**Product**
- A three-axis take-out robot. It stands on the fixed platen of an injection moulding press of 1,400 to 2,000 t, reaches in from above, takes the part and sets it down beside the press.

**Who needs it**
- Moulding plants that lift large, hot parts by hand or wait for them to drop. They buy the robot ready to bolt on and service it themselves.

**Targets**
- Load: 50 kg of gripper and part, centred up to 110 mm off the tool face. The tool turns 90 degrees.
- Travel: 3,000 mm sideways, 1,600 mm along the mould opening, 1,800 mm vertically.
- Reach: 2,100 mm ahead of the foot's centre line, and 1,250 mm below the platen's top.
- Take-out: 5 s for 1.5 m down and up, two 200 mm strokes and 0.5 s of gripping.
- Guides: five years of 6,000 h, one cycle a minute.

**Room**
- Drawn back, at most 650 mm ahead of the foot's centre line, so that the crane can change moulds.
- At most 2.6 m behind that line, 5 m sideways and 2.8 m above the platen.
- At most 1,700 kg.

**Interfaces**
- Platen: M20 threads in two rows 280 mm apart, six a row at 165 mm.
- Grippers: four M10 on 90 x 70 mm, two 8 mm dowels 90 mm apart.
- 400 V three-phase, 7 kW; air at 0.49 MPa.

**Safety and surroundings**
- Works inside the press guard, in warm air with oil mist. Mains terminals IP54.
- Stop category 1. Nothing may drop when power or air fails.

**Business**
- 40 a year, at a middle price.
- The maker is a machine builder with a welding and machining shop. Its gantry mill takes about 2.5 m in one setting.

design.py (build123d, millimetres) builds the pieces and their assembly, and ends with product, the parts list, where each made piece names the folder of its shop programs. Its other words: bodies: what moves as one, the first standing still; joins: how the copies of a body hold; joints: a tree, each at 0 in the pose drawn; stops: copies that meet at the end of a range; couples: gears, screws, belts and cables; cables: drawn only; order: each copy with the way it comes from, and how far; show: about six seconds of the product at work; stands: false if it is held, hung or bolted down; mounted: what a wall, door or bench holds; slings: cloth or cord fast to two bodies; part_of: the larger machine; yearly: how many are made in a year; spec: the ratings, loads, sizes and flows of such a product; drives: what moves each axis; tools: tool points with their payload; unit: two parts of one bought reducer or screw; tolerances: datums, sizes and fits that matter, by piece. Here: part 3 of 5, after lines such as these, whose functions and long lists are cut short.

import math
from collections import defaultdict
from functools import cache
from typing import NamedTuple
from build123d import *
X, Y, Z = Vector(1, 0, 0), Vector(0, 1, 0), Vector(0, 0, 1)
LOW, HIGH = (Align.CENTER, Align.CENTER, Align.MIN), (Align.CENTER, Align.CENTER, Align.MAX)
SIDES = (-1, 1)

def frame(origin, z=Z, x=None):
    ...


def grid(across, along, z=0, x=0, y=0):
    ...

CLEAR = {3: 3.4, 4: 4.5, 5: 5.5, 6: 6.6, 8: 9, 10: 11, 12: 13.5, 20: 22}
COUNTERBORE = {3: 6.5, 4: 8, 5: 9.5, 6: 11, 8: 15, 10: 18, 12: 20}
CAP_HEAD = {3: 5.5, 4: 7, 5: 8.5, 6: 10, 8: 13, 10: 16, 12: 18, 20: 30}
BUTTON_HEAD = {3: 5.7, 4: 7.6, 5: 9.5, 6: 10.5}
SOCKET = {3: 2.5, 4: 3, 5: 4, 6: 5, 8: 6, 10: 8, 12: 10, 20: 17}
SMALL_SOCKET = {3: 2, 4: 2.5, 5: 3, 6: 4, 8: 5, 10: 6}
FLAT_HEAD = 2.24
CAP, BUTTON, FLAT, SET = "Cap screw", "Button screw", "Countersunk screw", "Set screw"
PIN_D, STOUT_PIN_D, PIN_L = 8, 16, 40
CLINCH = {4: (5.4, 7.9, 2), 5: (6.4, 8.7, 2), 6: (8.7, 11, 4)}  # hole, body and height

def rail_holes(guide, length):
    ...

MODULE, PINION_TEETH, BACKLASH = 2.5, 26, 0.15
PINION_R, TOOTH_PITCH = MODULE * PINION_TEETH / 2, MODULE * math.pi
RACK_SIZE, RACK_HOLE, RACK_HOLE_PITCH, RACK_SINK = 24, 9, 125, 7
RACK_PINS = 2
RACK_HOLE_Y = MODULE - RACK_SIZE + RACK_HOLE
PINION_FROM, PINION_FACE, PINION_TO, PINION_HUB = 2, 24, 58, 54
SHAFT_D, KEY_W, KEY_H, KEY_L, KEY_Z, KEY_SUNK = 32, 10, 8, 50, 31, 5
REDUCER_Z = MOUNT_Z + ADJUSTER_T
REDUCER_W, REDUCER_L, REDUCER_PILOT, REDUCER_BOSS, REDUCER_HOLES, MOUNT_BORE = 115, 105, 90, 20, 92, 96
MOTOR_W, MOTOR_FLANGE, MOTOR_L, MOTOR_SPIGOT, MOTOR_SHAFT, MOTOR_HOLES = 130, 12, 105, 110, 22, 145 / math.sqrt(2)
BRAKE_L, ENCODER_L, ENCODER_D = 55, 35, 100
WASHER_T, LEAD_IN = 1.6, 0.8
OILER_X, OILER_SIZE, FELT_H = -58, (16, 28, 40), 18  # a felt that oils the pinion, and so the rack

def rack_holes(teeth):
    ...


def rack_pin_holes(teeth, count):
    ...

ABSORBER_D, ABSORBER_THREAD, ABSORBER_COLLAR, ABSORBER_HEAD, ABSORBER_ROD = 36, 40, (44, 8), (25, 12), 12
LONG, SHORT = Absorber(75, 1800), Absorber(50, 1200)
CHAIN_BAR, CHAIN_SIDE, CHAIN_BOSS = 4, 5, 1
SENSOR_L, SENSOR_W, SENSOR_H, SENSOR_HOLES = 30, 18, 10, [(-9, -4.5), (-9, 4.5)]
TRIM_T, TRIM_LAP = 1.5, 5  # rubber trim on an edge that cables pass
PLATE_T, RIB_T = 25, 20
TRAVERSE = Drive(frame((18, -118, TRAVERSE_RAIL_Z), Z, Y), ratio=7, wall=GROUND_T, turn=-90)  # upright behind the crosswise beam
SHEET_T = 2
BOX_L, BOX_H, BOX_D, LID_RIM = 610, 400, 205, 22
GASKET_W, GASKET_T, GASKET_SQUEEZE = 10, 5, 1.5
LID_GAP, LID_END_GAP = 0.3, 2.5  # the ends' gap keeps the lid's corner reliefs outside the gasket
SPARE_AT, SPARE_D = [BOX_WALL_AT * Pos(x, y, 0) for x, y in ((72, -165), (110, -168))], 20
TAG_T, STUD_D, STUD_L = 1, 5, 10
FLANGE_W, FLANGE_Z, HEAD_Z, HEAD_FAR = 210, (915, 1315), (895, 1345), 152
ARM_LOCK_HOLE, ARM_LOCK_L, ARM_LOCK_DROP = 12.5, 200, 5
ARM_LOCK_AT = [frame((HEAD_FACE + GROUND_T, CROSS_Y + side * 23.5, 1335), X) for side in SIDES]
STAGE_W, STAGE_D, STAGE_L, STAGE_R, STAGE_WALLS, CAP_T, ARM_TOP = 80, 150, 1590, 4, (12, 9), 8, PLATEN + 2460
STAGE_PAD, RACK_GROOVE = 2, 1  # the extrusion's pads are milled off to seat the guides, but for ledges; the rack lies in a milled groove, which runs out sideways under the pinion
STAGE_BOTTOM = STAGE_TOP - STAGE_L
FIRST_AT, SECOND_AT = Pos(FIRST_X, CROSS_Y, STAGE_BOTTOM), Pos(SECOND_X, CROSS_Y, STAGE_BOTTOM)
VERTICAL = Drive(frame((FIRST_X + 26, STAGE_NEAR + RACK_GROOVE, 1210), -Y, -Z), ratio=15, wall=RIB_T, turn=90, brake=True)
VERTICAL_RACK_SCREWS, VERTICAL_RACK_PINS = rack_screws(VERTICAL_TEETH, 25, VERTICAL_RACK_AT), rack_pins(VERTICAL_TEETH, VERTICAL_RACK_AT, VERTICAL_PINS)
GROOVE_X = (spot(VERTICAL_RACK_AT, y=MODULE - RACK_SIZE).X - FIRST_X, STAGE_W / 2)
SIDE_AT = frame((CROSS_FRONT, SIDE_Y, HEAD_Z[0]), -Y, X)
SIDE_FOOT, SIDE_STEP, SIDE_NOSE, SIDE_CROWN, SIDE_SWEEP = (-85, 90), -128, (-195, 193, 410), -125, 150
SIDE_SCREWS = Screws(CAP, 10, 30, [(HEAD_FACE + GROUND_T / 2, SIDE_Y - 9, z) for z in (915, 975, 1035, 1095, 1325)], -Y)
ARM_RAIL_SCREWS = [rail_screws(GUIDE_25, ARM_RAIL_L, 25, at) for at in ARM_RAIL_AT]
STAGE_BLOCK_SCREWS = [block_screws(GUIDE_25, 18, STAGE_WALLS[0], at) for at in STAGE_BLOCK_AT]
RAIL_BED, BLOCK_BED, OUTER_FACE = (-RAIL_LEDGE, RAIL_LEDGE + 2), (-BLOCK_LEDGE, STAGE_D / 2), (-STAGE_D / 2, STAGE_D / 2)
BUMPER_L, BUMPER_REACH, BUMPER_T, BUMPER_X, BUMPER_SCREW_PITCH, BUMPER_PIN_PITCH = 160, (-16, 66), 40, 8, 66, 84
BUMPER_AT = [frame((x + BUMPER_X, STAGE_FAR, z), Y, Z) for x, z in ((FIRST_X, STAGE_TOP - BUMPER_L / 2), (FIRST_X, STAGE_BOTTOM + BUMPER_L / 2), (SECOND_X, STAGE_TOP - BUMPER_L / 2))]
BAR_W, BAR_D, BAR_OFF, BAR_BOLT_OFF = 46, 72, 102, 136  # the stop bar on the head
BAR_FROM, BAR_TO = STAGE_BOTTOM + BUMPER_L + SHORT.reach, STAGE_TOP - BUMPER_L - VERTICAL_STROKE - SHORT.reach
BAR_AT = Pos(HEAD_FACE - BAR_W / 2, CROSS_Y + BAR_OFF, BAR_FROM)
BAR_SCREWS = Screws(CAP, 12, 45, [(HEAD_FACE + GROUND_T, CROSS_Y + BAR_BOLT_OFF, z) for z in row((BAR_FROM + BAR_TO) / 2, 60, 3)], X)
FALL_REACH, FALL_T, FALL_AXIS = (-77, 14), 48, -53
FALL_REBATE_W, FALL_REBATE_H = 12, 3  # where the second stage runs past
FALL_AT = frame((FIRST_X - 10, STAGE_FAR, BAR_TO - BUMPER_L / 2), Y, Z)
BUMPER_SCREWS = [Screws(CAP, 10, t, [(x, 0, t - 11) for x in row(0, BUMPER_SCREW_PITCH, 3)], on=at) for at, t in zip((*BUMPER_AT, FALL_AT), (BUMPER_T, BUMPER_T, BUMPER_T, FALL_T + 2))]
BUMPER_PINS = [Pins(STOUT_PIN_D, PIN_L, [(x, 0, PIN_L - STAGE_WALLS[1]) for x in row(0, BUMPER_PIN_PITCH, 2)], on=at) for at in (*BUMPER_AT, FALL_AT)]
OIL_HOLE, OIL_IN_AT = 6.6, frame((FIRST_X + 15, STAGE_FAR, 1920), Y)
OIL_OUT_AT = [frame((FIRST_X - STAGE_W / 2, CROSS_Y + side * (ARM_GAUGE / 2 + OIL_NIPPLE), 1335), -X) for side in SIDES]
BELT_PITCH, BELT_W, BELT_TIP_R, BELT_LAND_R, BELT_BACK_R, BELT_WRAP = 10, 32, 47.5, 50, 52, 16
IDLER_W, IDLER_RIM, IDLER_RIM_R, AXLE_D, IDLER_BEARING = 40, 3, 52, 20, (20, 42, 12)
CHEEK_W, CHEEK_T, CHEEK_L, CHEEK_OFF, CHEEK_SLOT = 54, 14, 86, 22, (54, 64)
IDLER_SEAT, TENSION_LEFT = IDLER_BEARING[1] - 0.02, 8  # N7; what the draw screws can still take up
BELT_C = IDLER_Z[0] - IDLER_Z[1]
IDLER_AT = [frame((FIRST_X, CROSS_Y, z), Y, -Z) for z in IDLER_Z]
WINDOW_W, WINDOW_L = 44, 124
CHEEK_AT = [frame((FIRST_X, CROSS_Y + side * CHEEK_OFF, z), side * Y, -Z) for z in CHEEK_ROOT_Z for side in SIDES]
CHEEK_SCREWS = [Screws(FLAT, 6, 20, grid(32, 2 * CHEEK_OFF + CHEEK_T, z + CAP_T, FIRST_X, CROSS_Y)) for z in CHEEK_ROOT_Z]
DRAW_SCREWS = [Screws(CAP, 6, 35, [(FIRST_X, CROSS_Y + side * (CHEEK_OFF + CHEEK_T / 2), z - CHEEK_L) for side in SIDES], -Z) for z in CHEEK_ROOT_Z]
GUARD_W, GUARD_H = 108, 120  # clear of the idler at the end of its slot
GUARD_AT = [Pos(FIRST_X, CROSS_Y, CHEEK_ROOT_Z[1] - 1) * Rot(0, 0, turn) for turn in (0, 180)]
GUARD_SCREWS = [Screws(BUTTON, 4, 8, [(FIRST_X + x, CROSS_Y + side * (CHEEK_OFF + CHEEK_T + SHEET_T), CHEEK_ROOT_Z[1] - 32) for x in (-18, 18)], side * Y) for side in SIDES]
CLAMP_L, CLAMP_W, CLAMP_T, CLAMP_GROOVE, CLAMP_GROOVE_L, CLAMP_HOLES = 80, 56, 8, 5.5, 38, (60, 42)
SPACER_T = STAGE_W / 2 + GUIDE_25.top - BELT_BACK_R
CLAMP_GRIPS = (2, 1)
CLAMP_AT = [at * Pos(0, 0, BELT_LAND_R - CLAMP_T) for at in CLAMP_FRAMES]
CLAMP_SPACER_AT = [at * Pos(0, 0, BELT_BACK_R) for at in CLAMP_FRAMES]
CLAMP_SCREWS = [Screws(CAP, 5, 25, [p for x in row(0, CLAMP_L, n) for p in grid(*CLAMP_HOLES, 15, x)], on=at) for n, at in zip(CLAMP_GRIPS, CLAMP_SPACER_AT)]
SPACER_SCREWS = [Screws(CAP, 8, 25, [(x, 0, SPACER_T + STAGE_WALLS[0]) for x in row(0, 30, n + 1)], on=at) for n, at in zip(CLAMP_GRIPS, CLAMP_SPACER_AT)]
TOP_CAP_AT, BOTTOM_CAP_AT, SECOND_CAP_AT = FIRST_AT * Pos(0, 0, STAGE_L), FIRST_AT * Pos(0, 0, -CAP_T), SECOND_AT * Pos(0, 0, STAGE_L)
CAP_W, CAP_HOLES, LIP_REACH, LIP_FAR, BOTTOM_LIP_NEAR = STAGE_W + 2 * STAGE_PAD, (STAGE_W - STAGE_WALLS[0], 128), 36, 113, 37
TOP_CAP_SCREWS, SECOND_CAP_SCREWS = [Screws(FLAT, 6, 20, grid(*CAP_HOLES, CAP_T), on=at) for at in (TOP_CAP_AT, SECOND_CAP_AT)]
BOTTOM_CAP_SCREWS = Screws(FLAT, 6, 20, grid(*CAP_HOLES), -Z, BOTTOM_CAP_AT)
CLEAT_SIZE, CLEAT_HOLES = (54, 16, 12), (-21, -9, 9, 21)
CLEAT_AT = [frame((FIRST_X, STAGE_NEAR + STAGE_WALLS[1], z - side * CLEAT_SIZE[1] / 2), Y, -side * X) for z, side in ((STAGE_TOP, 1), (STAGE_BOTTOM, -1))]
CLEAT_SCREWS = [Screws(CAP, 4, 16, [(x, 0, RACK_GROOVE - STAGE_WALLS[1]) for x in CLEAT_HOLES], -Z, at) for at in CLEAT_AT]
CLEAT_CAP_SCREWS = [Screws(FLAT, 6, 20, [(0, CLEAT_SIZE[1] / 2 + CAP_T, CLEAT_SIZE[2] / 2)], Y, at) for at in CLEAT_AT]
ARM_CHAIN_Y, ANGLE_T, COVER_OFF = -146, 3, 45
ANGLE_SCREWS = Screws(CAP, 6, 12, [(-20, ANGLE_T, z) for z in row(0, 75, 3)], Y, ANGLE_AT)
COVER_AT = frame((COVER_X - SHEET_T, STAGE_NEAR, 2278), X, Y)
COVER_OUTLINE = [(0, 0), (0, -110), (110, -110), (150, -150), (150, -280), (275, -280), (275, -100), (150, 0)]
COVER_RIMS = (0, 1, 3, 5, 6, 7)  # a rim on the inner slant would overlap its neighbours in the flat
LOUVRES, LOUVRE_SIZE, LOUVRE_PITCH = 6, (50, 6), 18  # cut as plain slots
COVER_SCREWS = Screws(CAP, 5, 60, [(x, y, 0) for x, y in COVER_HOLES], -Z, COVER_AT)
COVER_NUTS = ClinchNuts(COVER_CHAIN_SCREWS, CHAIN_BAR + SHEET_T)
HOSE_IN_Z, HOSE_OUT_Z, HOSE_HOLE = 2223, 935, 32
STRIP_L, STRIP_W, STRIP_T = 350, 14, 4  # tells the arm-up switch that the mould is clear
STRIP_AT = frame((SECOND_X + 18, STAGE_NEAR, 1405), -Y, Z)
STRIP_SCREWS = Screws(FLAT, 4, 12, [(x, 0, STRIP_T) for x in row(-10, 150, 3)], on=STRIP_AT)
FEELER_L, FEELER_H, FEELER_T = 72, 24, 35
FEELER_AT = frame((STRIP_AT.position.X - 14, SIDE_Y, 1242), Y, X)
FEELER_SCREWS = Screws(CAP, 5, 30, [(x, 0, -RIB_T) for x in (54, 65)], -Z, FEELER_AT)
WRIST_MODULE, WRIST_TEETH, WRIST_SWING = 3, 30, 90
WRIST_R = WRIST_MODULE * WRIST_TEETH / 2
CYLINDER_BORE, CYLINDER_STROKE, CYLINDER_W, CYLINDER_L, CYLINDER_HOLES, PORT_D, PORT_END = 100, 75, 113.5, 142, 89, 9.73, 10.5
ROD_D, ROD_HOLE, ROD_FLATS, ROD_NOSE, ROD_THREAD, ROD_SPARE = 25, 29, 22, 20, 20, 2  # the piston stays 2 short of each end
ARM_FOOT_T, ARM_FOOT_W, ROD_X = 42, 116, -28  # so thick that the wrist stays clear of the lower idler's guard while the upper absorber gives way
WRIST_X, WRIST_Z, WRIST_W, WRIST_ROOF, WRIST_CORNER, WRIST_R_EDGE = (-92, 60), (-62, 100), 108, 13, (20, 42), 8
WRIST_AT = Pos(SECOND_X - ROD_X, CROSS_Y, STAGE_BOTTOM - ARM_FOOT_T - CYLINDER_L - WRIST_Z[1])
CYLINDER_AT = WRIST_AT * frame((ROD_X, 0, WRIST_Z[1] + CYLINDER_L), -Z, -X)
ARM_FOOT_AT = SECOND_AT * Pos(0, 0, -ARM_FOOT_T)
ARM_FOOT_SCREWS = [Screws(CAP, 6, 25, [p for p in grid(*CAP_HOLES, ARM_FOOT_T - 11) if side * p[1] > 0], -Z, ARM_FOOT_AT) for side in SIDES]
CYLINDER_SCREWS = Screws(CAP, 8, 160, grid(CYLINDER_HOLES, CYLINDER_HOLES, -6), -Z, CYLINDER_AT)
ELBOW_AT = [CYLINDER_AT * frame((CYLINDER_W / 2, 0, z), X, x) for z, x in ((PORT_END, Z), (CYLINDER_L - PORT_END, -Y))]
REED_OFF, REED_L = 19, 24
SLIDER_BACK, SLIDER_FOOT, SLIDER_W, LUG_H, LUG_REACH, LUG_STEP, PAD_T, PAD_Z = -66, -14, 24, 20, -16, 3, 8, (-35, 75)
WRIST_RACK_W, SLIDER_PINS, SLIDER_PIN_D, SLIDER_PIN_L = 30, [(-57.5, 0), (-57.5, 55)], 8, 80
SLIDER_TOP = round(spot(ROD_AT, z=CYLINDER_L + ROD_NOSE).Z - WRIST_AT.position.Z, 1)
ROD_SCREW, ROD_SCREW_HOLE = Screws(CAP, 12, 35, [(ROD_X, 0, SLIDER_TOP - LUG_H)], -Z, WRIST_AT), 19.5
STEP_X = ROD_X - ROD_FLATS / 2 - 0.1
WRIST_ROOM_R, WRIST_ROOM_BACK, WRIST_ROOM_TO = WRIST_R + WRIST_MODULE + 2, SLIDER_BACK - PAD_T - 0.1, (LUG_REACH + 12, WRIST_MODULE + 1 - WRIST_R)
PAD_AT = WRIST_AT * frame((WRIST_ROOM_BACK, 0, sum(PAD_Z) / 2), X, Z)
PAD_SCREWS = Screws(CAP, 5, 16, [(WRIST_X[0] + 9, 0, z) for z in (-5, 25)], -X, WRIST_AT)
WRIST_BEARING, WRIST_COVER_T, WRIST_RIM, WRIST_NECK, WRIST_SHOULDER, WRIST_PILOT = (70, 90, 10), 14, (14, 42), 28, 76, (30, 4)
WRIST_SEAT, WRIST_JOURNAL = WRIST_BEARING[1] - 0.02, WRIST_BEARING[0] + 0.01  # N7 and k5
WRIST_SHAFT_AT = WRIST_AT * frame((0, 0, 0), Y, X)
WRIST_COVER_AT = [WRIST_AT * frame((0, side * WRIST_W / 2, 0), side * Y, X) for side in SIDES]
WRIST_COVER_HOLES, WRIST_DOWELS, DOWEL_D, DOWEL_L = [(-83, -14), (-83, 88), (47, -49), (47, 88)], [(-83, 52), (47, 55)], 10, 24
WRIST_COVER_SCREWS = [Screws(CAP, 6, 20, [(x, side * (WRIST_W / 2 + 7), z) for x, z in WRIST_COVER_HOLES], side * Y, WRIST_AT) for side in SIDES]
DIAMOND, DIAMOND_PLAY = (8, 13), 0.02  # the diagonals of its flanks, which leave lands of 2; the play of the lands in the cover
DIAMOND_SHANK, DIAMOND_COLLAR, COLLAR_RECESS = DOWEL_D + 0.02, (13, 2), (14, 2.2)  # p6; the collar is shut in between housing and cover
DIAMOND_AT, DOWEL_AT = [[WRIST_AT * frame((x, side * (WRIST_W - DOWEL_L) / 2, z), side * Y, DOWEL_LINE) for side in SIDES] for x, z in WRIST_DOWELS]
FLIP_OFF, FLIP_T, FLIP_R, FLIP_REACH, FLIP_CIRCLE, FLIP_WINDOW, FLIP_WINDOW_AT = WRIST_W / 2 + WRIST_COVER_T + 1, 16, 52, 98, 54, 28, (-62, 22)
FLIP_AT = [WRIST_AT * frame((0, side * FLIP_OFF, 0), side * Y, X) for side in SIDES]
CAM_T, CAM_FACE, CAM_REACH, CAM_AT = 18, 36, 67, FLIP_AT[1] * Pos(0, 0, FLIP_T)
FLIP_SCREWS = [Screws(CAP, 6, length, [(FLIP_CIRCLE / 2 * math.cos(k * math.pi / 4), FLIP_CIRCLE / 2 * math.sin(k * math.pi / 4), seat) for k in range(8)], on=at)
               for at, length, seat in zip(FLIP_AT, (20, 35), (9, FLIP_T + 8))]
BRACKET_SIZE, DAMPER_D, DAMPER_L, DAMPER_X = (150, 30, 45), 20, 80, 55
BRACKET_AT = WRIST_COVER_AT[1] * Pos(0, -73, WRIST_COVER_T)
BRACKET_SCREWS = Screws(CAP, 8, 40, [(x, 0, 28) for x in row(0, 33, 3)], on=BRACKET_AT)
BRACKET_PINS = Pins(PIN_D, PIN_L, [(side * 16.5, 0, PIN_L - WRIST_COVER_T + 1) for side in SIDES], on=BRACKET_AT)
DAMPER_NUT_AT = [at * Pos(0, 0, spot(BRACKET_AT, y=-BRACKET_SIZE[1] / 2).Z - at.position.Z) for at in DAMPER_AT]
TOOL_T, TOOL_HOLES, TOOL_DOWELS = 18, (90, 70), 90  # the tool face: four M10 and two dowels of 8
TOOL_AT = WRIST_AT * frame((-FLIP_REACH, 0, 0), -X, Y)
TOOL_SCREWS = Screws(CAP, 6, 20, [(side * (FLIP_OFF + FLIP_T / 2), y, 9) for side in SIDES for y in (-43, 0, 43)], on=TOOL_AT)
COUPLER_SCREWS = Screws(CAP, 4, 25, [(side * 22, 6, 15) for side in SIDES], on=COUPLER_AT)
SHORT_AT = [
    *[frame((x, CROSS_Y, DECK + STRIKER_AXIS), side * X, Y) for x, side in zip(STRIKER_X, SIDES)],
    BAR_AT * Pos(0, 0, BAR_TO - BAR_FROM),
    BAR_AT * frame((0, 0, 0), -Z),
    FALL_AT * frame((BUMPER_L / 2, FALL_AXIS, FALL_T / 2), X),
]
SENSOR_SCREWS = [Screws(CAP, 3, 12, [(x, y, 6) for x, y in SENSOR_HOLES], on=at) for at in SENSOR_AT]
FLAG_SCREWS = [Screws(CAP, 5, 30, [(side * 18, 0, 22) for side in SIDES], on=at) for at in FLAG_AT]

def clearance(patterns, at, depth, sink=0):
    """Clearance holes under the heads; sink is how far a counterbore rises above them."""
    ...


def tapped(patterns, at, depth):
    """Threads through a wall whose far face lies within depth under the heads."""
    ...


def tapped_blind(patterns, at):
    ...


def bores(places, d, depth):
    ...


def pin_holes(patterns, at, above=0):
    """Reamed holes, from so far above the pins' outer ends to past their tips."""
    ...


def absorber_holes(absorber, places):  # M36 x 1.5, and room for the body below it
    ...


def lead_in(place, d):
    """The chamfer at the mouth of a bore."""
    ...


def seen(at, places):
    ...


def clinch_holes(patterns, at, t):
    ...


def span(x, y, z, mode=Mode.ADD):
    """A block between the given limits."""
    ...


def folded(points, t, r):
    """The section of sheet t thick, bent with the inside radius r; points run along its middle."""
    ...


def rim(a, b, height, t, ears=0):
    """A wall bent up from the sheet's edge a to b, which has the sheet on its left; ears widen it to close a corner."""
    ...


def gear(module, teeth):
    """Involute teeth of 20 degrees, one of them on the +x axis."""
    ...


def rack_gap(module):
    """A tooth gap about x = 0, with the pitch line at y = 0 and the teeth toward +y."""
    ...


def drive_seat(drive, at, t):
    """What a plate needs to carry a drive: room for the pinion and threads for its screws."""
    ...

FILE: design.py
def make_side_plate():
    top, (nose, low, high) = HEAD_Z[1] - HEAD_Z[0], SIDE_NOSE
    with BuildPart() as plate:
        with BuildSketch() as outline:
            with BuildLine():
                Polyline((SIDE_STEP, SIDE_FOOT[1]), SIDE_FOOT, (SIDE_FOOT[0], 0), (0, 0), (0, top), (SIDE_CROWN, top), (SIDE_CROWN, high), (nose, high), (nose, low))
                RadiusArc((nose, low), (SIDE_STEP, SIDE_FOOT[1]), SIDE_SWEEP)
            make_face()
            fillet(outline.vertices(), 12)
        extrude(amount=RIB_T)
        drive_seat(VERTICAL, SIDE_AT, RIB_T)
        clearance([SIDE_SCREWS], SIDE_AT, RIB_T, RIB_T)
        clearance([FEELER_SCREWS], SIDE_AT, RIB_T)
    return plate.part


def make_stop_bar():
    with BuildPart() as bar:
        span((-BAR_W / 2, BAR_W / 2), (-BAR_W / 2, BAR_D - BAR_W / 2), (0, BAR_TO - BAR_FROM))
        tapped_blind([BAR_SCREWS, *SENSOR_SCREWS[4:6]], BAR_AT)
        absorber_holes(SHORT, seen(BAR_AT, SHORT_AT[2:4]))  # they meet in the middle
    return bar.part


def make_switch_arm():
    with BuildPart() as arm:
        Box(FEELER_L, FEELER_H, FEELER_T, align=(Align.MIN, Align.CENTER, Align.MIN))
        tapped_blind([FEELER_SCREWS, SENSOR_SCREWS[6]], FEELER_AT)
    return arm.part


# ================================================================ Vertical arm


@cache
def stage_section():
    """The extrusion of both stages, with a pad on each wide face."""
    with BuildSketch() as section:
        RectangleRounded(STAGE_W, STAGE_D, STAGE_R)
        Rectangle(STAGE_W + 2 * STAGE_PAD, STAGE_D - 2 * STAGE_R)
        RectangleRounded(STAGE_W - 2 * STAGE_WALLS[0], STAGE_D - 2 * STAGE_WALLS[1], 0.5, mode=Mode.SUBTRACT)
    return section.sketch


def guide_seat(side, across):
    """Takes a stage's pad off between these limits."""
    span((side * STAGE_W / 2, side * (STAGE_W / 2 + STAGE_PAD)), across, (0, STAGE_L), Mode.SUBTRACT)


def driver_holes(patterns, at):
    """Holes in a stage's opposite wall, through which the screws inside it are put in and driven."""
    for screws in patterns:
        bores(screws.on(at, STAGE_WALLS[0] - STAGE_W - STAGE_PAD), COUNTERBORE[screws.d], STAGE_WALLS[0] + STAGE_PAD + 1)


def make_first_stage():
    section = stage_section()
    with BuildPart() as stage:
        extrude(section, amount=STAGE_L)
        guide_seat(1, RAIL_BED)
        guide_seat(-1, BLOCK_BED)
        span(GROOVE_X, (-STAGE_D / 2, RACK_GROOVE - STAGE_D / 2), (0, STAGE_L), Mode.SUBTRACT)
        with BuildSketch(Plane.YZ):
            with Locations((0, STAGE_L)):
                RectangleRounded(WINDOW_W, 2 * WINDOW_L, 8)
        extrude(amount=STAGE_W, both=True, mode=Mode.SUBTRACT)
        clearance([*STAGE_BLOCK_SCREWS, *CLEAT_SCREWS], FIRST_AT, STAGE_WALLS[0])
        driver_holes(STAGE_BLOCK_SCREWS, FIRST_AT)
        tapped([*ARM_RAIL_SCREWS[:2], VERTICAL_RACK_SCREWS, ANGLE_SCREWS, *FLAG_SCREWS[1:]], FIRST_AT, 35)
        tapped([*BUMPER_SCREWS[:2], BUMPER_SCREWS[3]], FIRST_AT, FALL_T + 2)
        pin_holes([VERTICAL_RACK_PINS, *BUMPER_PINS[:2], BUMPER_PINS[3]], FIRST_AT)
        bores(seen(FIRST_AT, [OIL_IN_AT, *OIL_OUT_AT]), OIL_HOLE, STAGE_WALLS[0])
        bores(seen(FIRST_AT, [Pos(0, 0, ARM_LOCK_DROP) * at for at in ARM_LOCK_AT]), ARM_LOCK_HOLE, ARM_LOCK_L)
        tapped_blind([TOP_CAP_SCREWS, BOTTOM_CAP_SCREWS], FIRST_AT)
    return stage.part


def make_second_stage():
    section = stage_section()
    with BuildPart() as stage:
        extrude(section, amount=STAGE_L)
        guide_seat(1, RAIL_BED)
        guide_seat(-1, OUTER_FACE)
        clearance(SPACER_SCREWS[1:], SECOND_AT, STAGE_WALLS[0])
        bores(seen(SECOND_AT, [Pos(0, 0, 2 * ARM_LOCK_DROP) * at for at in ARM_LOCK_AT]), ARM_LOCK_HOLE, ARM_LOCK_L)
        driver_holes(SPACER_SCREWS[1:], SECOND_AT)
        bores([frame((-STAGE_W / 2, 0, HOSE_IN_Z - STAGE_BOTTOM), -X), frame((0, -STAGE_D / 2, HOSE_OUT_Z - STAGE_BOTTOM), -Y)], HOSE_HOLE, 20)
        tapped([*ARM_RAIL_SCREWS[2:], STRIP_SCREWS], SECOND_AT, 35)
        tapped([COVER_SCREWS], SECOND_AT, 70)
        tapped(BUMPER_SCREWS[2:3], SECOND_AT, BUMPER_T)
        pin_holes(BUMPER_PINS[2:3], SECOND_AT)
        tapped_blind([SECOND_CAP_SCREWS, *ARM_FOOT_SCREWS], SECOND_AT)
    return stage.part


def wall_block(n, at, reach, t):
    """A block on a stage's far wall, on three screws and two stout pins."""
    span((-BUMPER_L / 2, BUMPER_L / 2), reach, (0, t))
    clearance([BUMPER_SCREWS[n]], at, t, t)
    pin_holes([BUMPER_PINS[n]], at, t)


def make_striker_block():
    with BuildPart() as block:
        wall_block(0, BUMPER_AT[0], BUMPER_REACH, BUMPER_T)
    return block.part


def make_fall_catch():
    with BuildPart() as catch:
        wall_block(3, FALL_AT, FALL_REACH, FALL_T)
        span((-BUMPER_L / 2, BUMPER_L / 2), (FALL_REACH[0], FALL_REACH[0] + FALL_REBATE_W), (0, FALL_REBATE_H), Mode.SUBTRACT)
        absorber_holes(SHORT, seen(FALL_AT, SHORT_AT[4:]))
    return catch.part


def lipped_cap(near):
    """A cap with a lip toward the head, which keeps the guide blocks from running off; the lip begins at near."""
    x, y, lip = CAP_W / 2, STAGE_D / 2, STAGE_W / 2 + LIP_REACH
    front = [(x, -y), (x, near)] if near > -y else []
    with BuildSketch() as outline:
        Polygon((-x, -y), *front, (lip, near), (lip, LIP_FAR), (x, LIP_FAR), (x, y), (-x, y), align=None)
        fillet(outline.vertices(), STAGE_R)
    return outline.sketch


def make_top_cap():
    outline = lipped_cap(-STAGE_D / 2)
    with BuildPart() as cap:
        extrude(outline, amount=CAP_T)
        clearance([TOP_CAP_SCREWS, CHEEK_SCREWS[0], CLEAT_CAP_SCREWS[0]], TOP_CAP_AT, CAP_T)
    return cap.part


def make_bottom_cap():
    outline = lipped_cap(BOTTOM_LIP_NEAR)
    with BuildPart() as cap:
        extrude(outline, amount=CAP_T)
        clearance([BOTTOM_CAP_SCREWS, CHEEK_SCREWS[1], CLEAT_CAP_SCREWS[1]], BOTTOM_CAP_AT, CAP_T)
    return cap.part


def make_second_cap():
    with BuildPart() as cap:
        with BuildSketch():
            RectangleRounded(CAP_W, STAGE_D, STAGE_R)
        extrude(amount=CAP_T)
        clearance([SECOND_CAP_SCREWS], SECOND_CAP_AT, CAP_T)
    return cap.part


def make_cap_cleat():
    with BuildPart() as cleat:
        Box(*CLEAT_SIZE, align=LOW)
        tapped([CLEAT_SCREWS[0], CLEAT_CAP_SCREWS[0]], CLEAT_AT[0], 30)
    return cleat.part


def make_idler_cheek():
    with BuildPart() as cheek:
        with BuildSketch() as outline:
            Rectangle(CHEEK_L, CHEEK_W, align=(Align.MIN, Align.CENTER))
            chamfer(outline.vertices().group_by(Axis.X)[-1], 10)
            with Locations((sum(CHEEK_SLOT) / 2, 0)):
                SlotCenterToCenter(CHEEK_SLOT[1] - CHEEK_SLOT[0], AXLE_D + 0.1, mode=Mode.SUBTRACT)
        extrude(amount=CHEEK_T)
        tapped_blind(CHEEK_SCREWS[1:], CHEEK_AT[3])
        clearance(DRAW_SCREWS[1:], CHEEK_AT[3], 20)
        tapped(GUARD_SCREWS[1:], CHEEK_AT[3], 20)
    return cheek.part


def idler_profile():
    """Outside and bore as (r, z), each from the open end at +z."""
    w, seat, bore = IDLER_W / 2, IDLER_BEARING[2], IDLER_SEAT / 2
    outside = [(IDLER_RIM_R, w), (IDLER_RIM_R, w - IDLER_RIM), (BELT_TIP_R, w - IDLER_RIM), (BELT_TIP_R, IDLER_RIM - w), (IDLER_RIM_R, IDLER_RIM - w), (IDLER_RIM_R, -w)]
    inside = [(bore + 1, w), (bore, w - 1), (bore, seat + 1.85), (22.25, seat + 1.85), (22.25, seat), (bore, seat), (bore, -seat), (bore - 3, -seat), (bore - 3, -w)]
    return outside, inside

def make_idler():  # seat for two bearings 6004 and a circlip DIN 472 42 x 1.75
    outside, inside = idler_profile()
    with BuildPart() as idler:
        with BuildSketch(Plane.XZ):
            Polygon(*outside, *inside[::-1], align=None)
        revolve(axis=Axis.Z)
    return idler.part


def make_idler_axle():
    with BuildPart() as axle:
        Cylinder(AXLE_D / 2 - 0.005, 2 * (CHEEK_OFF + CHEEK_T) - 1)
        chamfer(axle.edges().filter_by(GeomType.CIRCLE), 0.8)
        tapped(DRAW_SCREWS[:1], IDLER_AT[0], 40)
    return axle.part


def make_axle_spacer():
    with BuildPart() as spacer:
        with BuildSketch():
            Circle(13)
            Circle(AXLE_D / 2 + 0.1, mode=Mode.SUBTRACT)
        extrude(amount=CHEEK_OFF - IDLER_BEARING[2])
    return spacer.part


def make_idler_guard():  # in two halves, as a brake can't close so deep a U
    t, y = SHEET_T, CHEEK_OFF + CHEEK_T + SHEET_T / 2
    section = folded([(-y, 0), (-y, t / 2 - GUARD_H), (-LID_GAP, t / 2 - GUARD_H)], t, t)
    with BuildPart() as guard:
        extrude(Plane.YZ * section, amount=GUARD_W / 2, both=True)
        clearance(GUARD_SCREWS[:1], GUARD_AT[0], t)
    return guard.part


def belt_clamp(n):  # grooved for a T10 belt
    length = CLAMP_L * CLAMP_GRIPS[n]
    with BuildPart() as clamp:
        Box(length, CLAMP_W, CLAMP_T, align=LOW)
        with BuildSketch(Plane.XY.offset(CLAMP_T)):
            with GridLocations(BELT_PITCH, 1, length // BELT_PITCH, 1):
                SlotOverall(CLAMP_GROOVE_L, CLAMP_GROOVE, rotation=90)
        extrude(amount=BELT_TIP_R - BELT_LAND_R, mode=Mode.SUBTRACT)
        tapped([CLAMP_SCREWS[n]], CLAMP_AT[n], 60)
    return clamp.part


def clamp_spacer(n):
    with BuildPart() as spacer:
        Box(CLAMP_L * CLAMP_GRIPS[n], CLAMP_W, SPACER_T, align=LOW)
        clearance([CLAMP_SCREWS[n]], CLAMP_SPACER_AT[n], SPACER_T, SPACER_T)
        tapped_blind([SPACER_SCREWS[n]], CLAMP_SPACER_AT[n])
        chamfer(spacer.faces().sort_by(Axis.Z)[-1].outer_wire().edges(), LEAD_IN)
    return spacer.part


def make_end_clamp():
    return belt_clamp(0)


def make_end_spacer():
    return clamp_spacer(0)


def make_belt_clamp():
    return belt_clamp(1)


def make_clamp_spacer():
    return clamp_spacer(1)


def make_chain_cover():
    t = SHEET_T
    outer = [Vector(*p) for p in COVER_OUTLINE]
    inward = [Z.cross((b - a).normalized()) for a, b in zip(outer, outer[1:] + outer[:1])]
    corners = [p + (m + n) * 2 * t / (1 + m.dot(n)) for p, m, n in zip(outer, inward[-1:] + inward, inward)]
    edges = list(zip(corners, corners[1:] + corners[:1]))
    walls = [rim(a + (b - a).normalized() * t, b - (b - a).normalized() * (5 * t if k == 1 else t), COVER_OFF + t, t, t / 2) for k, (a, b) in enumerate(edges) if k in COVER_RIMS]
    with BuildPart() as cover:
        with BuildSketch():
            Polygon(*corners, align=None)
            with Locations((205, -165)):
                with GridLocations(1, LOUVRE_PITCH, 1, LOUVRES):
                    SlotOverall(*LOUVRE_SIZE, rotation=-30, mode=Mode.SUBTRACT)
        extrude(amount=t)
        add(walls)
        clearance([COVER_SCREWS], COVER_AT, t)
        clinch_holes([COVER_NUTS], COVER_AT, t)
    return cover.part


def make_switch_strip():
    with BuildPart() as strip:
        Box(STRIP_L, STRIP_W, STRIP_T, align=LOW)
        clearance([STRIP_SCREWS], STRIP_AT, STRIP_T)
    return strip.part


# ================================================================ Wrist


def make_arm_foot():
    with BuildPart() as foot:
        with BuildSketch():
            RectangleRounded(ARM_FOOT_W, STAGE_D, STAGE_R)
            RectangleRounded(50, 100, 10, mode=Mode.SUBTRACT)  # saves weight
        extrude(amount=ARM_FOOT_T)
        clearance([*ARM_FOOT_SCREWS, CYLINDER_SCREWS], ARM_FOOT_AT, ARM_FOOT_T, ARM_FOOT_T)
    return foot.part


@cache
def wrist_outline():
    """The wrist's side view; its lower front corner is cut back for the swing of the tool plate."""
    (x0, x1), (z0, z1), (dx, dz) = WRIST_X, WRIST_Z, WRIST_CORNER
    with BuildSketch() as outline:
        Polygon((x0, z1), (x0, z0 + dz), (x0 + dx, z0), (x1, z0), (x1, z1), align=None)
        fillet(outline.vertices(), WRIST_R_EDGE)
    return outline.sketch


def make_wrist_housing():
    outline, back = wrist_outline(), WRIST_ROOM_BACK
    with BuildPart() as housing:
        with BuildSketch(Plane.XZ) as section:
            add(outline)
            Circle(WRIST_ROOM_R, mode=Mode.SUBTRACT)  # the room inside
            with Locations((back, 0)):
                Rectangle(WRIST_ROOM_TO[0] - back, WRIST_Z[1] - WRIST_ROOF, align=Align.MIN, mode=Mode.SUBTRACT)
                Rectangle(WRIST_ROOM_TO[1] - back, -2 * WRIST_Z[0], align=(Align.MIN, Align.MAX), mode=Mode.SUBTRACT)
            fillet([v for v in section.vertices() if abs(v.Y - WRIST_Z[1] + WRIST_ROOF) < 0.01], 9)
            with Locations(*WRIST_DOWELS):
                Circle(DOWEL_D / 2, mode=Mode.SUBTRACT)  # reamed right through, so that both covers lie in line
        extrude(amount=WRIST_W / 2, both=True)
        bores([(ROD_X, 0, WRIST_Z[1])], ROD_HOLE, 20)
        bores([(ROD_X, 0, 0)], ROD_SCREW_HOLE, -WRIST_Z[0])
        tapped_blind([CYLINDER_SCREWS, *WRIST_COVER_SCREWS, COUPLER_SCREWS], WRIST_AT)
        clearance([PAD_SCREWS], WRIST_AT, 12, 12)
    return housing.part


def wrist_cover(side):  # seat for a bearing 6814
    at = WRIST_COVER_AT[side > 0]
    outline = (at.inverse() * WRIST_AT * Pos(0, side * WRIST_W / 2, 0) * Plane.XZ.location) * wrist_outline()
    with BuildPart() as cover:
        extrude(outline, amount=WRIST_COVER_T, dir=Z)
        with Locations(frame((0, 0, 0), -Z)):
            CounterBoreHole(WRIST_BEARING[1] / 2 - 4, WRIST_SEAT / 2, WRIST_BEARING[2], WRIST_COVER_T)
        lead_in(frame((0, 0, 0), -Z), WRIST_SEAT)
        clearance(WRIST_COVER_SCREWS[side > 0:][:1], at, WRIST_COVER_T, WRIST_COVER_T)
        bores([place * Pos(0, 0, 2 * DOWEL_L) for place in seen(at, DOWEL_AT + DIAMOND_AT)], DOWEL_D, 2 * DOWEL_L)
        bores(seen(at, [DIAMOND_AT[side > 0] * Pos(0, 0, DOWEL_L / 2 + COLLAR_RECESS[1])]), *COLLAR_RECESS)
    return cover.part


def make_near_wrist_cover():
    return wrist_cover(-1)


def make_far_wrist_cover():
    blank = wrist_cover(1)
    with BuildPart() as cover:
        add(blank)
        tapped([BRACKET_SCREWS], WRIST_COVER_AT[1], 2 * BRACKET_SCREWS.length)
        pin_holes([BRACKET_PINS], WRIST_COVER_AT[1])
    return cover.part


def make_stop_bracket():
    with BuildPart() as bracket:
        Box(*BRACKET_SIZE, align=LOW)
        clearance([BRACKET_SCREWS], BRACKET_AT, BRACKET_SIZE[2], BRACKET_SIZE[2])
        pin_holes([BRACKET_PINS], BRACKET_AT, BRACKET_SIZE[2])
        bores(seen(BRACKET_AT, DAMPER_NUT_AT), DAMPER_D, BRACKET_SIZE[1])  # M20 x 1.5
    return bracket.part


def make_stop_cam():
    with BuildPart() as cam:
        with BuildSketch() as outline:
            Polygon((-CAM_REACH, -CAM_FACE), (CAM_FACE, -CAM_FACE), (CAM_FACE, CAM_REACH), (0, CAM_REACH), (-CAM_REACH, 0), align=None)
            fillet(outline.vertices().sort_by_distance((CAM_FACE, -CAM_FACE))[0], CAM_FACE)
        extrude(amount=CAM_T)
        clearance(FLIP_SCREWS[1:], CAM_AT, CAM_T, CAM_T)
    return cam.part


def wrist_shaft_profile():
    """One half as (r, z), from the end to the neck in the middle."""
    journal, tip, (pilot, long) = WRIST_JOURNAL / 2, WRIST_R + WRIST_MODULE, WRIST_PILOT
    return [(pilot / 2 - 0.52, FLIP_OFF + long), (pilot / 2 - 0.02, FLIP_OFF + long - 0.5), (pilot / 2 - 0.02, FLIP_OFF), (journal - 1, FLIP_OFF), (journal, FLIP_OFF - 1), (journal, WRIST_W / 2),
            (WRIST_SHOULDER / 2, WRIST_W / 2), (WRIST_SHOULDER / 2, WRIST_RIM[1]), (tip, WRIST_RIM[1]), (tip, WRIST_RIM[0]), (WRIST_NECK / 2, WRIST_RIM[0])]


def make_wrist_shaft():
    half, teeth = wrist_shaft_profile(), gear(WRIST_MODULE, WRIST_TEETH)
    blank = [(min(r, WRIST_SHOULDER / 2), z) for r, z in half if (r, z) != half[8]]
    with BuildPart() as shaft:
        with BuildSketch(Plane.XZ):
            Polygon((0, half[0][1]), *blank, *[(r, -z) for r, z in blank[::-1]], (0, -half[0][1]), align=None)
        revolve(axis=Axis.Z)
        for z in (WRIST_RIM[0], -WRIST_RIM[1]):
            extrude(Pos(0, 0, z) * teeth, amount=WRIST_RIM[1] - WRIST_RIM[0], dir=Z)
        tapped_blind(FLIP_SCREWS, WRIST_SHAFT_AT)
    return shaft.part


def make_wrist_rack():
    w, pitch = WRIST_RACK_W / 2, math.pi * WRIST_MODULE
    with BuildPart() as rack:
        span((SLIDER_BACK, WRIST_MODULE - WRIST_R), (-w, w), (SLIDER_FOOT, SLIDER_TOP - 5))
        with BuildSketch(Plane.XZ):
            with Locations(*[(-WRIST_R, k * pitch) for k in range(-1, 9)]):
                Polygon(*[(y, x) for x, y in rack_gap(WRIST_MODULE)][::-1], align=None)
            with Locations(*SLIDER_PINS):
                Circle(SLIDER_PIN_D / 2)
        extrude(amount=w, both=True, mode=Mode.SUBTRACT)
    return rack.part


def make_wrist_slider():
    face, under = -WRIST_R, SLIDER_TOP - LUG_H
    with BuildPart() as slider:
        with BuildSketch(Plane.XZ) as outline:
            Polygon((SLIDER_BACK, SLIDER_FOOT), (face, SLIDER_FOOT), (face, under), (LUG_REACH, under), (LUG_REACH, SLIDER_TOP),
                    (STEP_X, SLIDER_TOP), (STEP_X, SLIDER_TOP + LUG_STEP), (SLIDER_BACK, SLIDER_TOP + LUG_STEP), align=None)
            fillet(outline.vertices().sort_by_distance((face, under))[0], 7)
            with Locations(*SLIDER_PINS):
                Circle(SLIDER_PIN_D / 2, mode=Mode.SUBTRACT)
        extrude(amount=SLIDER_W / 2, both=True)
        clearance([ROD_SCREW], WRIST_AT, LUG_H)
    return slider.part


def make_rack_pad():
    with BuildPart() as pad:
        Box(PAD_Z[1] - PAD_Z[0], WRIST_W - 2, PAD_T, align=LOW)
        tapped([PAD_SCREWS], PAD_AT, 30)
    return pad.part


def make_flip_cheek():
    with BuildPart() as cheek:
        with BuildSketch():
            Circle(FLIP_R)
            Rectangle(FLIP_REACH, 2 * FLIP_R, align=(Align.MAX, Align.CENTER))
        extrude(amount=FLIP_T)
        with BuildSketch(Plane.XY.offset(FLIP_T)):
            with Locations(*[(FLIP_WINDOW_AT[0], side * FLIP_WINDOW_AT[1]) for side in SIDES]):
                RectangleRounded(FLIP_WINDOW, FLIP_WINDOW, 5)
        extrude(amount=-FLIP_T / 2, mode=Mode.SUBTRACT)
        bores([(0, 0, FLIP_T)], WRIST_PILOT[0], FLIP_T)
        lead_in(frame((0, 0, 0), -Z), WRIST_PILOT[0])
        clearance(FLIP_SCREWS[:1], FLIP_AT[0], FLIP_T, FLIP_T)
        tapped_blind([TOOL_SCREWS], FLIP_AT[0])
    return cheek.part


def make_tool_plate():
    with BuildPart() as plate:
        Box(2 * (FLIP_OFF + FLIP_T), 2 * FLIP_R, TOOL_T, align=LOW)
        chamfer(plate.edges().filter_by(Axis.Z), 2)
        clearance([TOOL_SCREWS], TOOL_AT, TOOL_T, TOOL_T)
        bores(grid(*TOOL_HOLES, TOOL_T), 10, TOOL_T)
        bores([(side * TOOL_DOWELS / 2, 0, TOOL_T) for side in SIDES], 8, TOOL_T)
    return plate.part


# ================================================================ Bought parts


def round_bar(d, z0, z1, mode=Mode.ADD):
    with Locations((0, 0, z0)):
        Cylinder(d / 2, z1 - z0, align=LOW, mode=mode)


def turned(profile):
    with BuildPart() as part:
        with BuildSketch(Plane.XZ):
            Polygon(*profile, align=None)
        revolve(axis=Axis.Z)
    return part.part


def ring(bore, outside, height):
    return turned([(bore / 2, 0), (outside / 2, 0), (outside / 2, height), (bore / 2, height)])


def make_screw(kind, d, length):
    r, tip = d / 2, min(0.6, 0.12 * d)
    head = {
        CAP: lambda: [(r, 0), (CAP_HEAD[d] / 2, 0), (CAP_HEAD[d] / 2, 0.9 * d), (CAP_HEAD[d] / 2 - 0.09 * d, d), (0, d)],
        BUTTON: lambda: [(r, 0), (BUTTON_HEAD[d] / 2, 0), (BUTTON_HEAD[d] / 2, 0.08 * d), (0.42 * BUTTON_HEAD[d], 0.28 * d), (0.4 * d, 0.55 * d), (0, 0.55 * d)],
        FLAT: lambda: [(r, r - FLAT_HEAD * r), (FLAT_HEAD * r, 0), (0, 0)],
        SET: lambda: [(r, 0), (0, 0)],
    }[kind]()
    blank = turned([(0, -length), (r - tip, -length), (r, tip - length), *head])
    key = {CAP: SOCKET.get(d), SET: d / 2}.get(kind, SMALL_SOCKET.get(d))
    with BuildPart() as screw:
        add(blank)
        with BuildSketch(Plane.XY.offset(head[-1][1])):
            RegularPolygon(key / 2, 6, major_radius=False)
        extrude(amount=-(0.55 if kind == CAP else 0.38) * d, mode=Mode.SUBTRACT)
    return screw.part


def make_dowel(d, length):
    c = d / 10
    return turned([(0, 0), (d / 2 - c, 0), (d / 2, c), (d / 2, length - c), (d / 2 - c, length), (0, length)])


def make_diamond_pin():  # its round half is pressed in, up to the collar
    head, blank = DOWEL_L / 2 + DIAMOND_COLLAR[1], make_dowel(DOWEL_D - DIAMOND_PLAY, DOWEL_L)
    shank = make_dowel(DIAMOND_SHANK, head)
    with BuildPart() as pin:
        with BuildSketch(Plane.XY.offset(head)):
            Polygon((DIAMOND[0] / 2, 0), (0, DIAMOND[1] / 2), (-DIAMOND[0] / 2, 0), (0, -DIAMOND[1] / 2), align=None)
        extrude(amount=DOWEL_L - head)
        add(blank, mode=Mode.INTERSECT)
        round_bar(DIAMOND_COLLAR[0], DOWEL_L / 2, head)
        add(shank)
    return pin.part


def make_nut(d, flats, height):
    with BuildPart() as nut:
        with BuildSketch():
            RegularPolygon(flats / 2, 6, major_radius=False)
            Circle(d / 2, mode=Mode.SUBTRACT)
        extrude(amount=height)
    return nut.part


def make_clinch_nut(d):
    hole, body, height = CLINCH[d]
    return turned([(d / 2, -0.9), (hole / 2, -0.9), (hole / 2, 0), (body / 2, 0), (body / 2, height), (d / 2, height)])


def make_clinch_stud():
    r = STUD_D / 2
    return turned([(0, 0), (r, 0), (r, STUD_L - 0.6), (r - 0.6, STUD_L), (0, STUD_L)])


def make_hole_plug():
    r = SPARE_D / 2 - 0.05
    blank = turned([(0, 1.5), (r + 2, 1.2), (r + 2, 0), (r, 0), (r, -SHEET_T), (r + 0.45, -3.8), (r - 0.5, -8.7), (r - 1.2, -8.7), (r - 1.2, 0), (0, 0)])
    with BuildPart() as plug:
        add(blank)
        with Locations((0, 0, -0.8)):
            with PolarLocations(r, 6):
                Box(r, 2, 8, align=HIGH, mode=Mode.SUBTRACT)  # slots between the fingers
    return plug.part


def make_edge_trim(size, t):
    """A U of rubber all round a window in a wall t thick."""
    length, width, r = size
    with BuildPart() as trim:
        for z, height, grow in ((-TRIM_T, TRIM_T, TRIM_LAP), (0, t, 0), (t, TRIM_T, TRIM_LAP)):
            with BuildSketch(Plane.XY.offset(z)):
                RectangleRounded(length + 2 * grow, width + 2 * grow, r + grow)
                RectangleRounded(length - 2 * TRIM_T, width - 2 * TRIM_T, r - TRIM_T, mode=Mode.SUBTRACT)
            extrude(amount=height)
    return trim.part


def make_gasket():  # drawn at its free thickness
    with BuildPart() as gasket:
        with BuildSketch():
            Rectangle(BOX_L, BOX_H)
            Rectangle(BOX_L - 2 * GASKET_W, BOX_H - 2 * GASKET_W, mode=Mode.SUBTRACT)
        extrude(amount=GASKET_T)
    return gasket.part


def make_inner_ring(bore, outside, width):
    return ring(bore, bore + 0.32 * (outside - bore), width)


def make_outer_ring(bore, outside, width):
    return ring(bore + 0.32 * (outside - bore) + 0.6, outside, width)


def make_circlip():
    with BuildPart() as clip:
        with BuildSketch():
            Circle(22.25)
            with Locations((0, -0.8)):
                Circle(19, mode=Mode.SUBTRACT)
            with Locations((-6, -19.3), (6, -19.3)):
                Circle(2.9)
                Circle(1.25, mode=Mode.SUBTRACT)
            Circle(22.25, mode=Mode.INTERSECT)
            Rectangle(7.1, 50, align=(Align.CENTER, Align.MAX), mode=Mode.SUBTRACT)
        extrude(amount=1.75)
    return clip.part


@cache
def rail_section(guide, play):
    w, n, h = guide.width / 2 + play, guide.waist / 2 + play, guide.height
    half = [(w, -play), (w, 0.45 * h), (n, 0.58 * h), (n, 0.68 * h), (w, 0.8 * h), (w, 0.95 * h + play), (w - 0.05 * h, h + play)]
    with BuildSketch(Plane.YZ) as section:
        Polygon(*half, *[(-u, v) for u, v in half[::-1]], align=None)
    return section.sketch


def make_rail(guide, length):
    section = rail_section(guide, 0)
    with BuildPart() as rail:
        extrude(section, amount=length / 2, both=True)
        chamfer([edge for end in rail.faces().filter_by(Axis.X) for edge in end.edges() if edge.center().Z > 0.7 * guide.height], 0.5)  # leads the blocks on
        with Locations(*[(x, 0, guide.height) for x in rail_holes(guide, length)]):
            CounterBoreHole(guide.screw / 2 + 0.5, CAP_HEAD[guide.screw] / 2 + 0.5, guide.sink, guide.height)
    return rail.part


def make_block(guide):
    g, track = guide, rail_section(guide, 0.1)
    with BuildPart() as block:
        with Locations((0, 0, g.top)):
            Box(g.steel_l, g.body_w, g.top - g.gap, align=HIGH)
            Box(g.steel_l, g.block_w, g.flange, align=HIGH)
        with Locations((0, 0, g.gap)):
            Box(g.block_l, 0.96 * g.body_w, 0.94 * (g.top - g.gap), align=LOW)  # end caps with wipers
        extrude(track, amount=g.block_l, both=True, mode=Mode.SUBTRACT)
        bores(grid(g.holes_along, g.holes_across, g.top), g.thread, g.deep)
    return block.part


def make_rack(teeth, pin_count=RACK_PINS):
    gap, length = rack_gap(MODULE), teeth * TOOTH_PITCH
    flanks = [(k * TOOTH_PITCH + x, y) for k in range(teeth + 1) for x, y in gap][2:-2]
    with BuildPart() as rack:
        with BuildSketch():
            Polygon((0, MODULE - RACK_SIZE), (length, MODULE - RACK_SIZE), (length, gap[1][1]), *flanks[::-1], (0, gap[1][1]), align=None)
        extrude(amount=RACK_SIZE)
        with Locations(*[(x, RACK_HOLE_Y, RACK_SIZE) for x in rack_holes(teeth)]):
            CounterBoreHole(CLEAR[6] / 2, COUNTERBORE[6] / 2, RACK_SINK, RACK_SIZE)
        bores([(x, RACK_HOLE_Y, RACK_SIZE) for x in rack_pin_holes(teeth, pin_count)], PIN_D, RACK_SIZE)
    return rack.part


def make_pinion():
    teeth = gear(MODULE, PINION_TEETH)
    with BuildPart() as pinion:
        extrude(Pos(0, 0, PINION_FROM) * Rot(0, 0, -90) * teeth, amount=PINION_FACE, dir=Z)
        round_bar(PINION_HUB, PINION_FROM + PINION_FACE, PINION_TO)
        round_bar(SHAFT_D, 0, PINION_TO, Mode.SUBTRACT)
        span((-KEY_W / 2, KEY_W / 2), (0, SHAFT_D / 2 + 3.3), (0, PINION_TO), Mode.SUBTRACT)
        bores([place * Pos(0, 0, 2) for place in TRAVERSE.key_screw.on(TRAVERSE.at)], TRAVERSE.key_screw.d, 12)
    return pinion.part


def make_key():
    with BuildPart() as key:
        with BuildSketch():
            SlotOverall(KEY_L, KEY_W)
        extrude(amount=KEY_H)
    return key.part


def make_reducer_case(drive):
    length, neck = drive.length, drive.length - 25
    with BuildPart() as case:
        with BuildSketch():
            RectangleRounded(REDUCER_W, REDUCER_W, 8)
        extrude(amount=neck)
        with Locations(*grid(REDUCER_W, REDUCER_W, 22)):
            Cylinder(22, neck - 34, align=LOW, mode=Mode.SUBTRACT)
        with BuildSketch(Plane.XY.offset(neck)):
            RectangleRounded(MOTOR_W, MOTOR_W, 10)
        extrude(amount=length - neck)
        round_bar(REDUCER_PILOT - 0.04, -REDUCER_BOSS, 0)
        for d, z0, z1 in ((40.1, -REDUCER_BOSS, 20), (84, 20, length - 49), (48.1, length - 49, length), (MOTOR_SPIGOT, length - 6, length)):
            round_bar(d, z0, z1, Mode.SUBTRACT)
        bores(grid(REDUCER_HOLES, REDUCER_HOLES, 18) + grid(MOTOR_HOLES, MOTOR_HOLES, length), 8, 18)
        bores([frame(drive.hub, -X)], 12, MOTOR_W)  # reaches the hub's screw
    return case.part


def make_reducer_output():
    with BuildPart() as shaft:
        round_bar(SHAFT_D - 0.02, PINION_FROM + 1 - REDUCER_Z, PINION_TO - REDUCER_Z)
        round_bar(40, PINION_TO - REDUCER_Z, 20.1)
        round_bar(82, 20.1, 50)  # planet carrier
        round_bar(22, 26, 50, Mode.SUBTRACT)
        with BuildSketch(Plane(TRAVERSE.reducer_at.inverse() * TRAVERSE.key_at)):
            SlotOverall(KEY_L, KEY_W)
        extrude(amount=KEY_H, mode=Mode.SUBTRACT)
    return shaft.part


def make_reducer_input(drive):
    length = drive.length
    with BuildPart() as hub:
        round_bar(21, 27, 51)  # sun wheel
        round_bar(54, 51, length - 49.1)
        round_bar(48, length - 49.1, length - 9)
        round_bar(MOTOR_SHAFT, length - 47, length, Mode.SUBTRACT)
        span((-0.75, 0.75), (0, 24), (length - 36, length), Mode.SUBTRACT)  # slit of the clamping hub
        clearance([drive.hub_screw], drive.reducer_at, drive.hub[0], 20)
        tapped([drive.hub_screw], drive.reducer_at, 30)
    return hub.part


def make_oiler():
    with BuildPart() as holder:
        Box(*OILER_SIZE, align=LOW)
        clearance([TRAVERSE.oiler_screws], TRAVERSE.oiler_at, OILER_SIZE[2])
    return holder.part


def make_oiler_felt():  # it bears on the tips of the pinion's teeth
    with BuildPart() as felt:
        span((OILER_SIZE[0] / 2, 0.3 - OILER_X - PINION_R - MODULE), (-8, 8), (OILER_SIZE[2] - FELT_H, OILER_SIZE[2]))
    return felt.part


POWER_PLUG, ENCODER_PLUG = (0, 128, MOTOR_L - 32), (0, 108, 17)


def elbow_plug(at, d, foot):
    """A round plug that stands on the motor at y = foot and turns its cable toward +x."""
    with Locations(frame((0, foot, at[2]), Y, X)):
        Box(d + 2, d + 2, 22, align=LOW)
        Cylinder(d / 2 - 2, at[1] - foot, align=LOW)
        with Locations((0, 0, 30)):
            Cylinder(d / 2, 12, align=LOW)
    with Locations(frame(at, X)):
        Cylinder(d / 2 + 1, d + 6)


def motor_body(z0, z1):
    with BuildSketch(Plane.XY.offset(z0)) as section:
        Rectangle(MOTOR_W - 10, MOTOR_W - 10)
        chamfer(section.vertices(), 29)
    extrude(section.sketch, amount=z1 - z0)


def make_servo_stator():
    with BuildPart() as motor:
        with BuildSketch():
            RectangleRounded(MOTOR_W, MOTOR_W, 10)
            with GridLocations(MOTOR_HOLES, MOTOR_HOLES, 2, 2):
                Circle(CLEAR[8] / 2, mode=Mode.SUBTRACT)
        extrude(amount=MOTOR_FLANGE)
        motor_body(MOTOR_FLANGE, MOTOR_L)
        round_bar(MOTOR_SPIGOT - 0.04, -5, 0)
        elbow_plug(POWER_PLUG, 32, 52)
        round_bar(30.1, -5, MOTOR_L, Mode.SUBTRACT)
        round_bar(66, 16, MOTOR_L - 14, Mode.SUBTRACT)
    return motor.part


def make_servo_rotor(brake):
    tail = MOTOR_L + BRAKE_L * brake
    with BuildPart() as rotor:
        round_bar(MOTOR_SHAFT, -45, -4)
        round_bar(30, -4, MOTOR_L - 1)
        round_bar(64, 16.1, MOTOR_L - 14.1)  # magnets
        round_bar(15, MOTOR_L - 1, tail + 14)
        round_bar(44, tail + 12, tail + 14)  # code disc
        if brake:
            round_bar(84, MOTOR_L + 14, MOTOR_L + 20)  # friction disc
    return rotor.part


def make_servo_brake():
    with BuildPart() as brake:
        motor_body(0, BRAKE_L)
        round_bar(17, 0, BRAKE_L, Mode.SUBTRACT)
        round_bar(88, 13.7, 20.3, Mode.SUBTRACT)
    return brake.part


def make_servo_encoder():
    with BuildPart() as encoder:
        round_bar(ENCODER_D, 0, ENCODER_L)
        fillet(encoder.edges().sort_by(Axis.Z)[-1], 6)
        round_bar(ENCODER_D + 14, 0, 8)
        elbow_plug(ENCODER_PLUG, 26, 42)
        round_bar(60, 0, 22, Mode.SUBTRACT)
    return encoder.part


def chain_pivots(chain):
    c, count = chain, round(math.pi * chain.radius / chain.pitch)
    bow = [(c.radius * math.sin(math.pi * k / count), -c.radius * math.cos(math.pi * k / count)) for k in range(count + 1)]
    return [Vector(*p) for p in [*[(-c.pitch * k, -c.radius) for k in range(c.first, 0, -1)], *bow, *[(-c.pitch * k, c.radius + c.rise * min(k / (c.second - 2), 1)) for k in range(1, c.second + 1)]]]


def make_chain(chain):
    c, pivots = chain, chain_pivots(chain)
    links = [Location((a + b) / 2, (0, 0, math.degrees(math.atan2((b - a).Y, (b - a).X)))) for a, b in zip(pivots, pivots[1:])]
    h, reach, inner = c.height / 2, c.pitch / 2 + c.height / 8, c.width / 2 - CHAIN_SIDE - CHAIN_BOSS
    plate = [(i * x, j * y) for i, j, marks in ((1, 1, 1), (-1, 1, -1), (-1, -1, 1), (1, -1, -1)) for x, y in ((reach, 0.45 * h), (reach - 0.3 * c.height, h))[::marks]]
    with BuildSketch() as side:
        with Locations(*links):
            Polygon(*plate, align=None)
    with BuildSketch() as bars:
        for edge in SIDES:
            with Locations(*[link * Pos(0, edge * (h - CHAIN_BAR / 2) + c.inset * (edge < 0 < k)) for k, link in enumerate(links)]):
                Rectangle(2 * reach - 0.6 * c.height, CHAIN_BAR)
        with Locations(*[(c.end(run)[0], c.end(run)[1] + h - CHAIN_BAR) for run in SIDES]):
            Rectangle(c.pitch, 3 * CHAIN_BAR, mode=Mode.SUBTRACT)  # the end brackets are open above their screws
    with BuildPart() as cheek:
        extrude(side.sketch, amount=CHAIN_SIDE, dir=Z)
        with Locations(*[Pos(pivot) * Pos(0, 0, CHAIN_SIDE) for pivot in pivots[1:-1]]):
            Cylinder(c.height / 5, CHAIN_BOSS, align=LOW)
    cheek = Pos(0, 0, inner) * cheek.part
    holes = [frame((c.end(run)[0], c.end(run)[1] - h, z * c.width / 4), Y) * Cylinder(CLEAR[5] / 2, 3 * CHAIN_BAR) for run in SIDES for z in SIDES]
    rungs = [Solid.extrude(Pos(0, 0, -inner) * bar, 2 * inner * Z) for bar in bars.faces()]
    return cheek.fuse(cheek.mirror(Plane.XY), *rungs).cut(*holes)


def belt_point(s, r):
    """The point s along the pitch line from the top idler, at the radius r."""
    wrap = BELT_WRAP * BELT_PITCH
    turned_round, s = divmod(s, BELT_C + wrap)
    angle = max(s - BELT_C, 0) / wrap * math.pi
    x, y = min(s, BELT_C) + r * math.sin(angle), r * math.cos(angle)
    return (BELT_C - x, -y) if turned_round % 2 else (x, y)


def make_belt():
    tooth = [(-2.65, BELT_LAND_R), (-1.75, BELT_TIP_R + 0.05), (1.75, BELT_TIP_R + 0.05), (2.65, BELT_LAND_R)]
    teeth = round(2 * BELT_C / BELT_PITCH) + 2 * BELT_WRAP
    back = Pos(BELT_C / 2, 0) * SlotCenterToCenter(BELT_C, 2 * BELT_BACK_R)
    inside = Wire.make_polygon([belt_point((k + 0.5) * BELT_PITCH + u, r) for k in range(teeth) for u, r in tooth])
    return Solid.extrude(Pos(0, 0, -BELT_W / 2) * Face(back.wire(), [inside]), BELT_W * Z)


def make_absorber_body(absorber):
    (collar, high), r, rod = ABSORBER_COLLAR, ABSORBER_D / 2, ABSORBER_ROD / 2
    blank = turned([(0, -absorber.body), (r - 1, -absorber.body), (r - 1, -ABSORBER_THREAD), (r, -ABSORBER_THREAD), (r, 0), (collar / 2, 0), (collar / 2, high), (rod, high), (rod, 0), (0, 0)])
    with BuildPart() as body:
        add(blank)
        for side in SIDES:
            span((-collar, collar), (side * 20.5, side * collar), (0, high), Mode.SUBTRACT)  # spanner flats
    return body.part


def make_absorber_plunger(absorber):
    r, rod, (top, under) = ABSORBER_HEAD[0] / 2, ABSORBER_ROD / 2, (absorber.reach, absorber.reach - ABSORBER_HEAD[1])
    return turned([(0, 0), (rod, 0), (rod, under), (r, under), (r, top - 1), (r - 1, top), (0, top)])


def make_wrist_absorber():
    r = DAMPER_D / 2
    return turned([(0, 0), (r - 1, 0), (r, 1), (r, DAMPER_L - 8), (r - 3, DAMPER_L - 8), (r - 3, DAMPER_L), (0, DAMPER_L)])


def make_sensor():
    with BuildPart() as sensor:
        Box(SENSOR_L, SENSOR_W, SENSOR_H, align=LOW)
        chamfer(sensor.edges().group_by(Axis.Z)[-1], 0.6)
        with Locations(*[(x, y, SENSOR_H) for x, y in SENSOR_HOLES]):
            CounterBoreHole(CLEAR[3] / 2, 3, 4, SENSOR_H)
    return sensor.part


def make_cylinder_body():
    cap, half = 2 * PORT_END, CYLINDER_W / 2
    with BuildPart() as body:
        for z, side, height in ((0, CYLINDER_W, cap), (cap, CYLINDER_W - 0.6, CYLINDER_L - 2 * cap), (CYLINDER_L - cap, CYLINDER_W, cap)):
            with BuildSketch(Plane.XY.offset(z)):
                RectangleRounded(side, side, 9.5)
            extrude(amount=height)
        with BuildSketch(Plane.XY.offset(cap)):
            with Locations(*grid(2 * REED_OFF, CYLINDER_W - 5)):
                Rectangle(5, 5)  # grooves for switches
        extrude(amount=CYLINDER_L - 2 * cap, mode=Mode.SUBTRACT)
        bores(grid(CYLINDER_HOLES, CYLINDER_HOLES, CYLINDER_L), 8.5, CYLINDER_L)
        bores(seen(CYLINDER_AT, ELBOW_AT), PORT_D, 7.5)
        round_bar(CYLINDER_BORE, cap, CYLINDER_L - cap, Mode.SUBTRACT)
        round_bar(ROD_D + 0.1, CYLINDER_L - cap, CYLINDER_L, Mode.SUBTRACT)
    return body.part
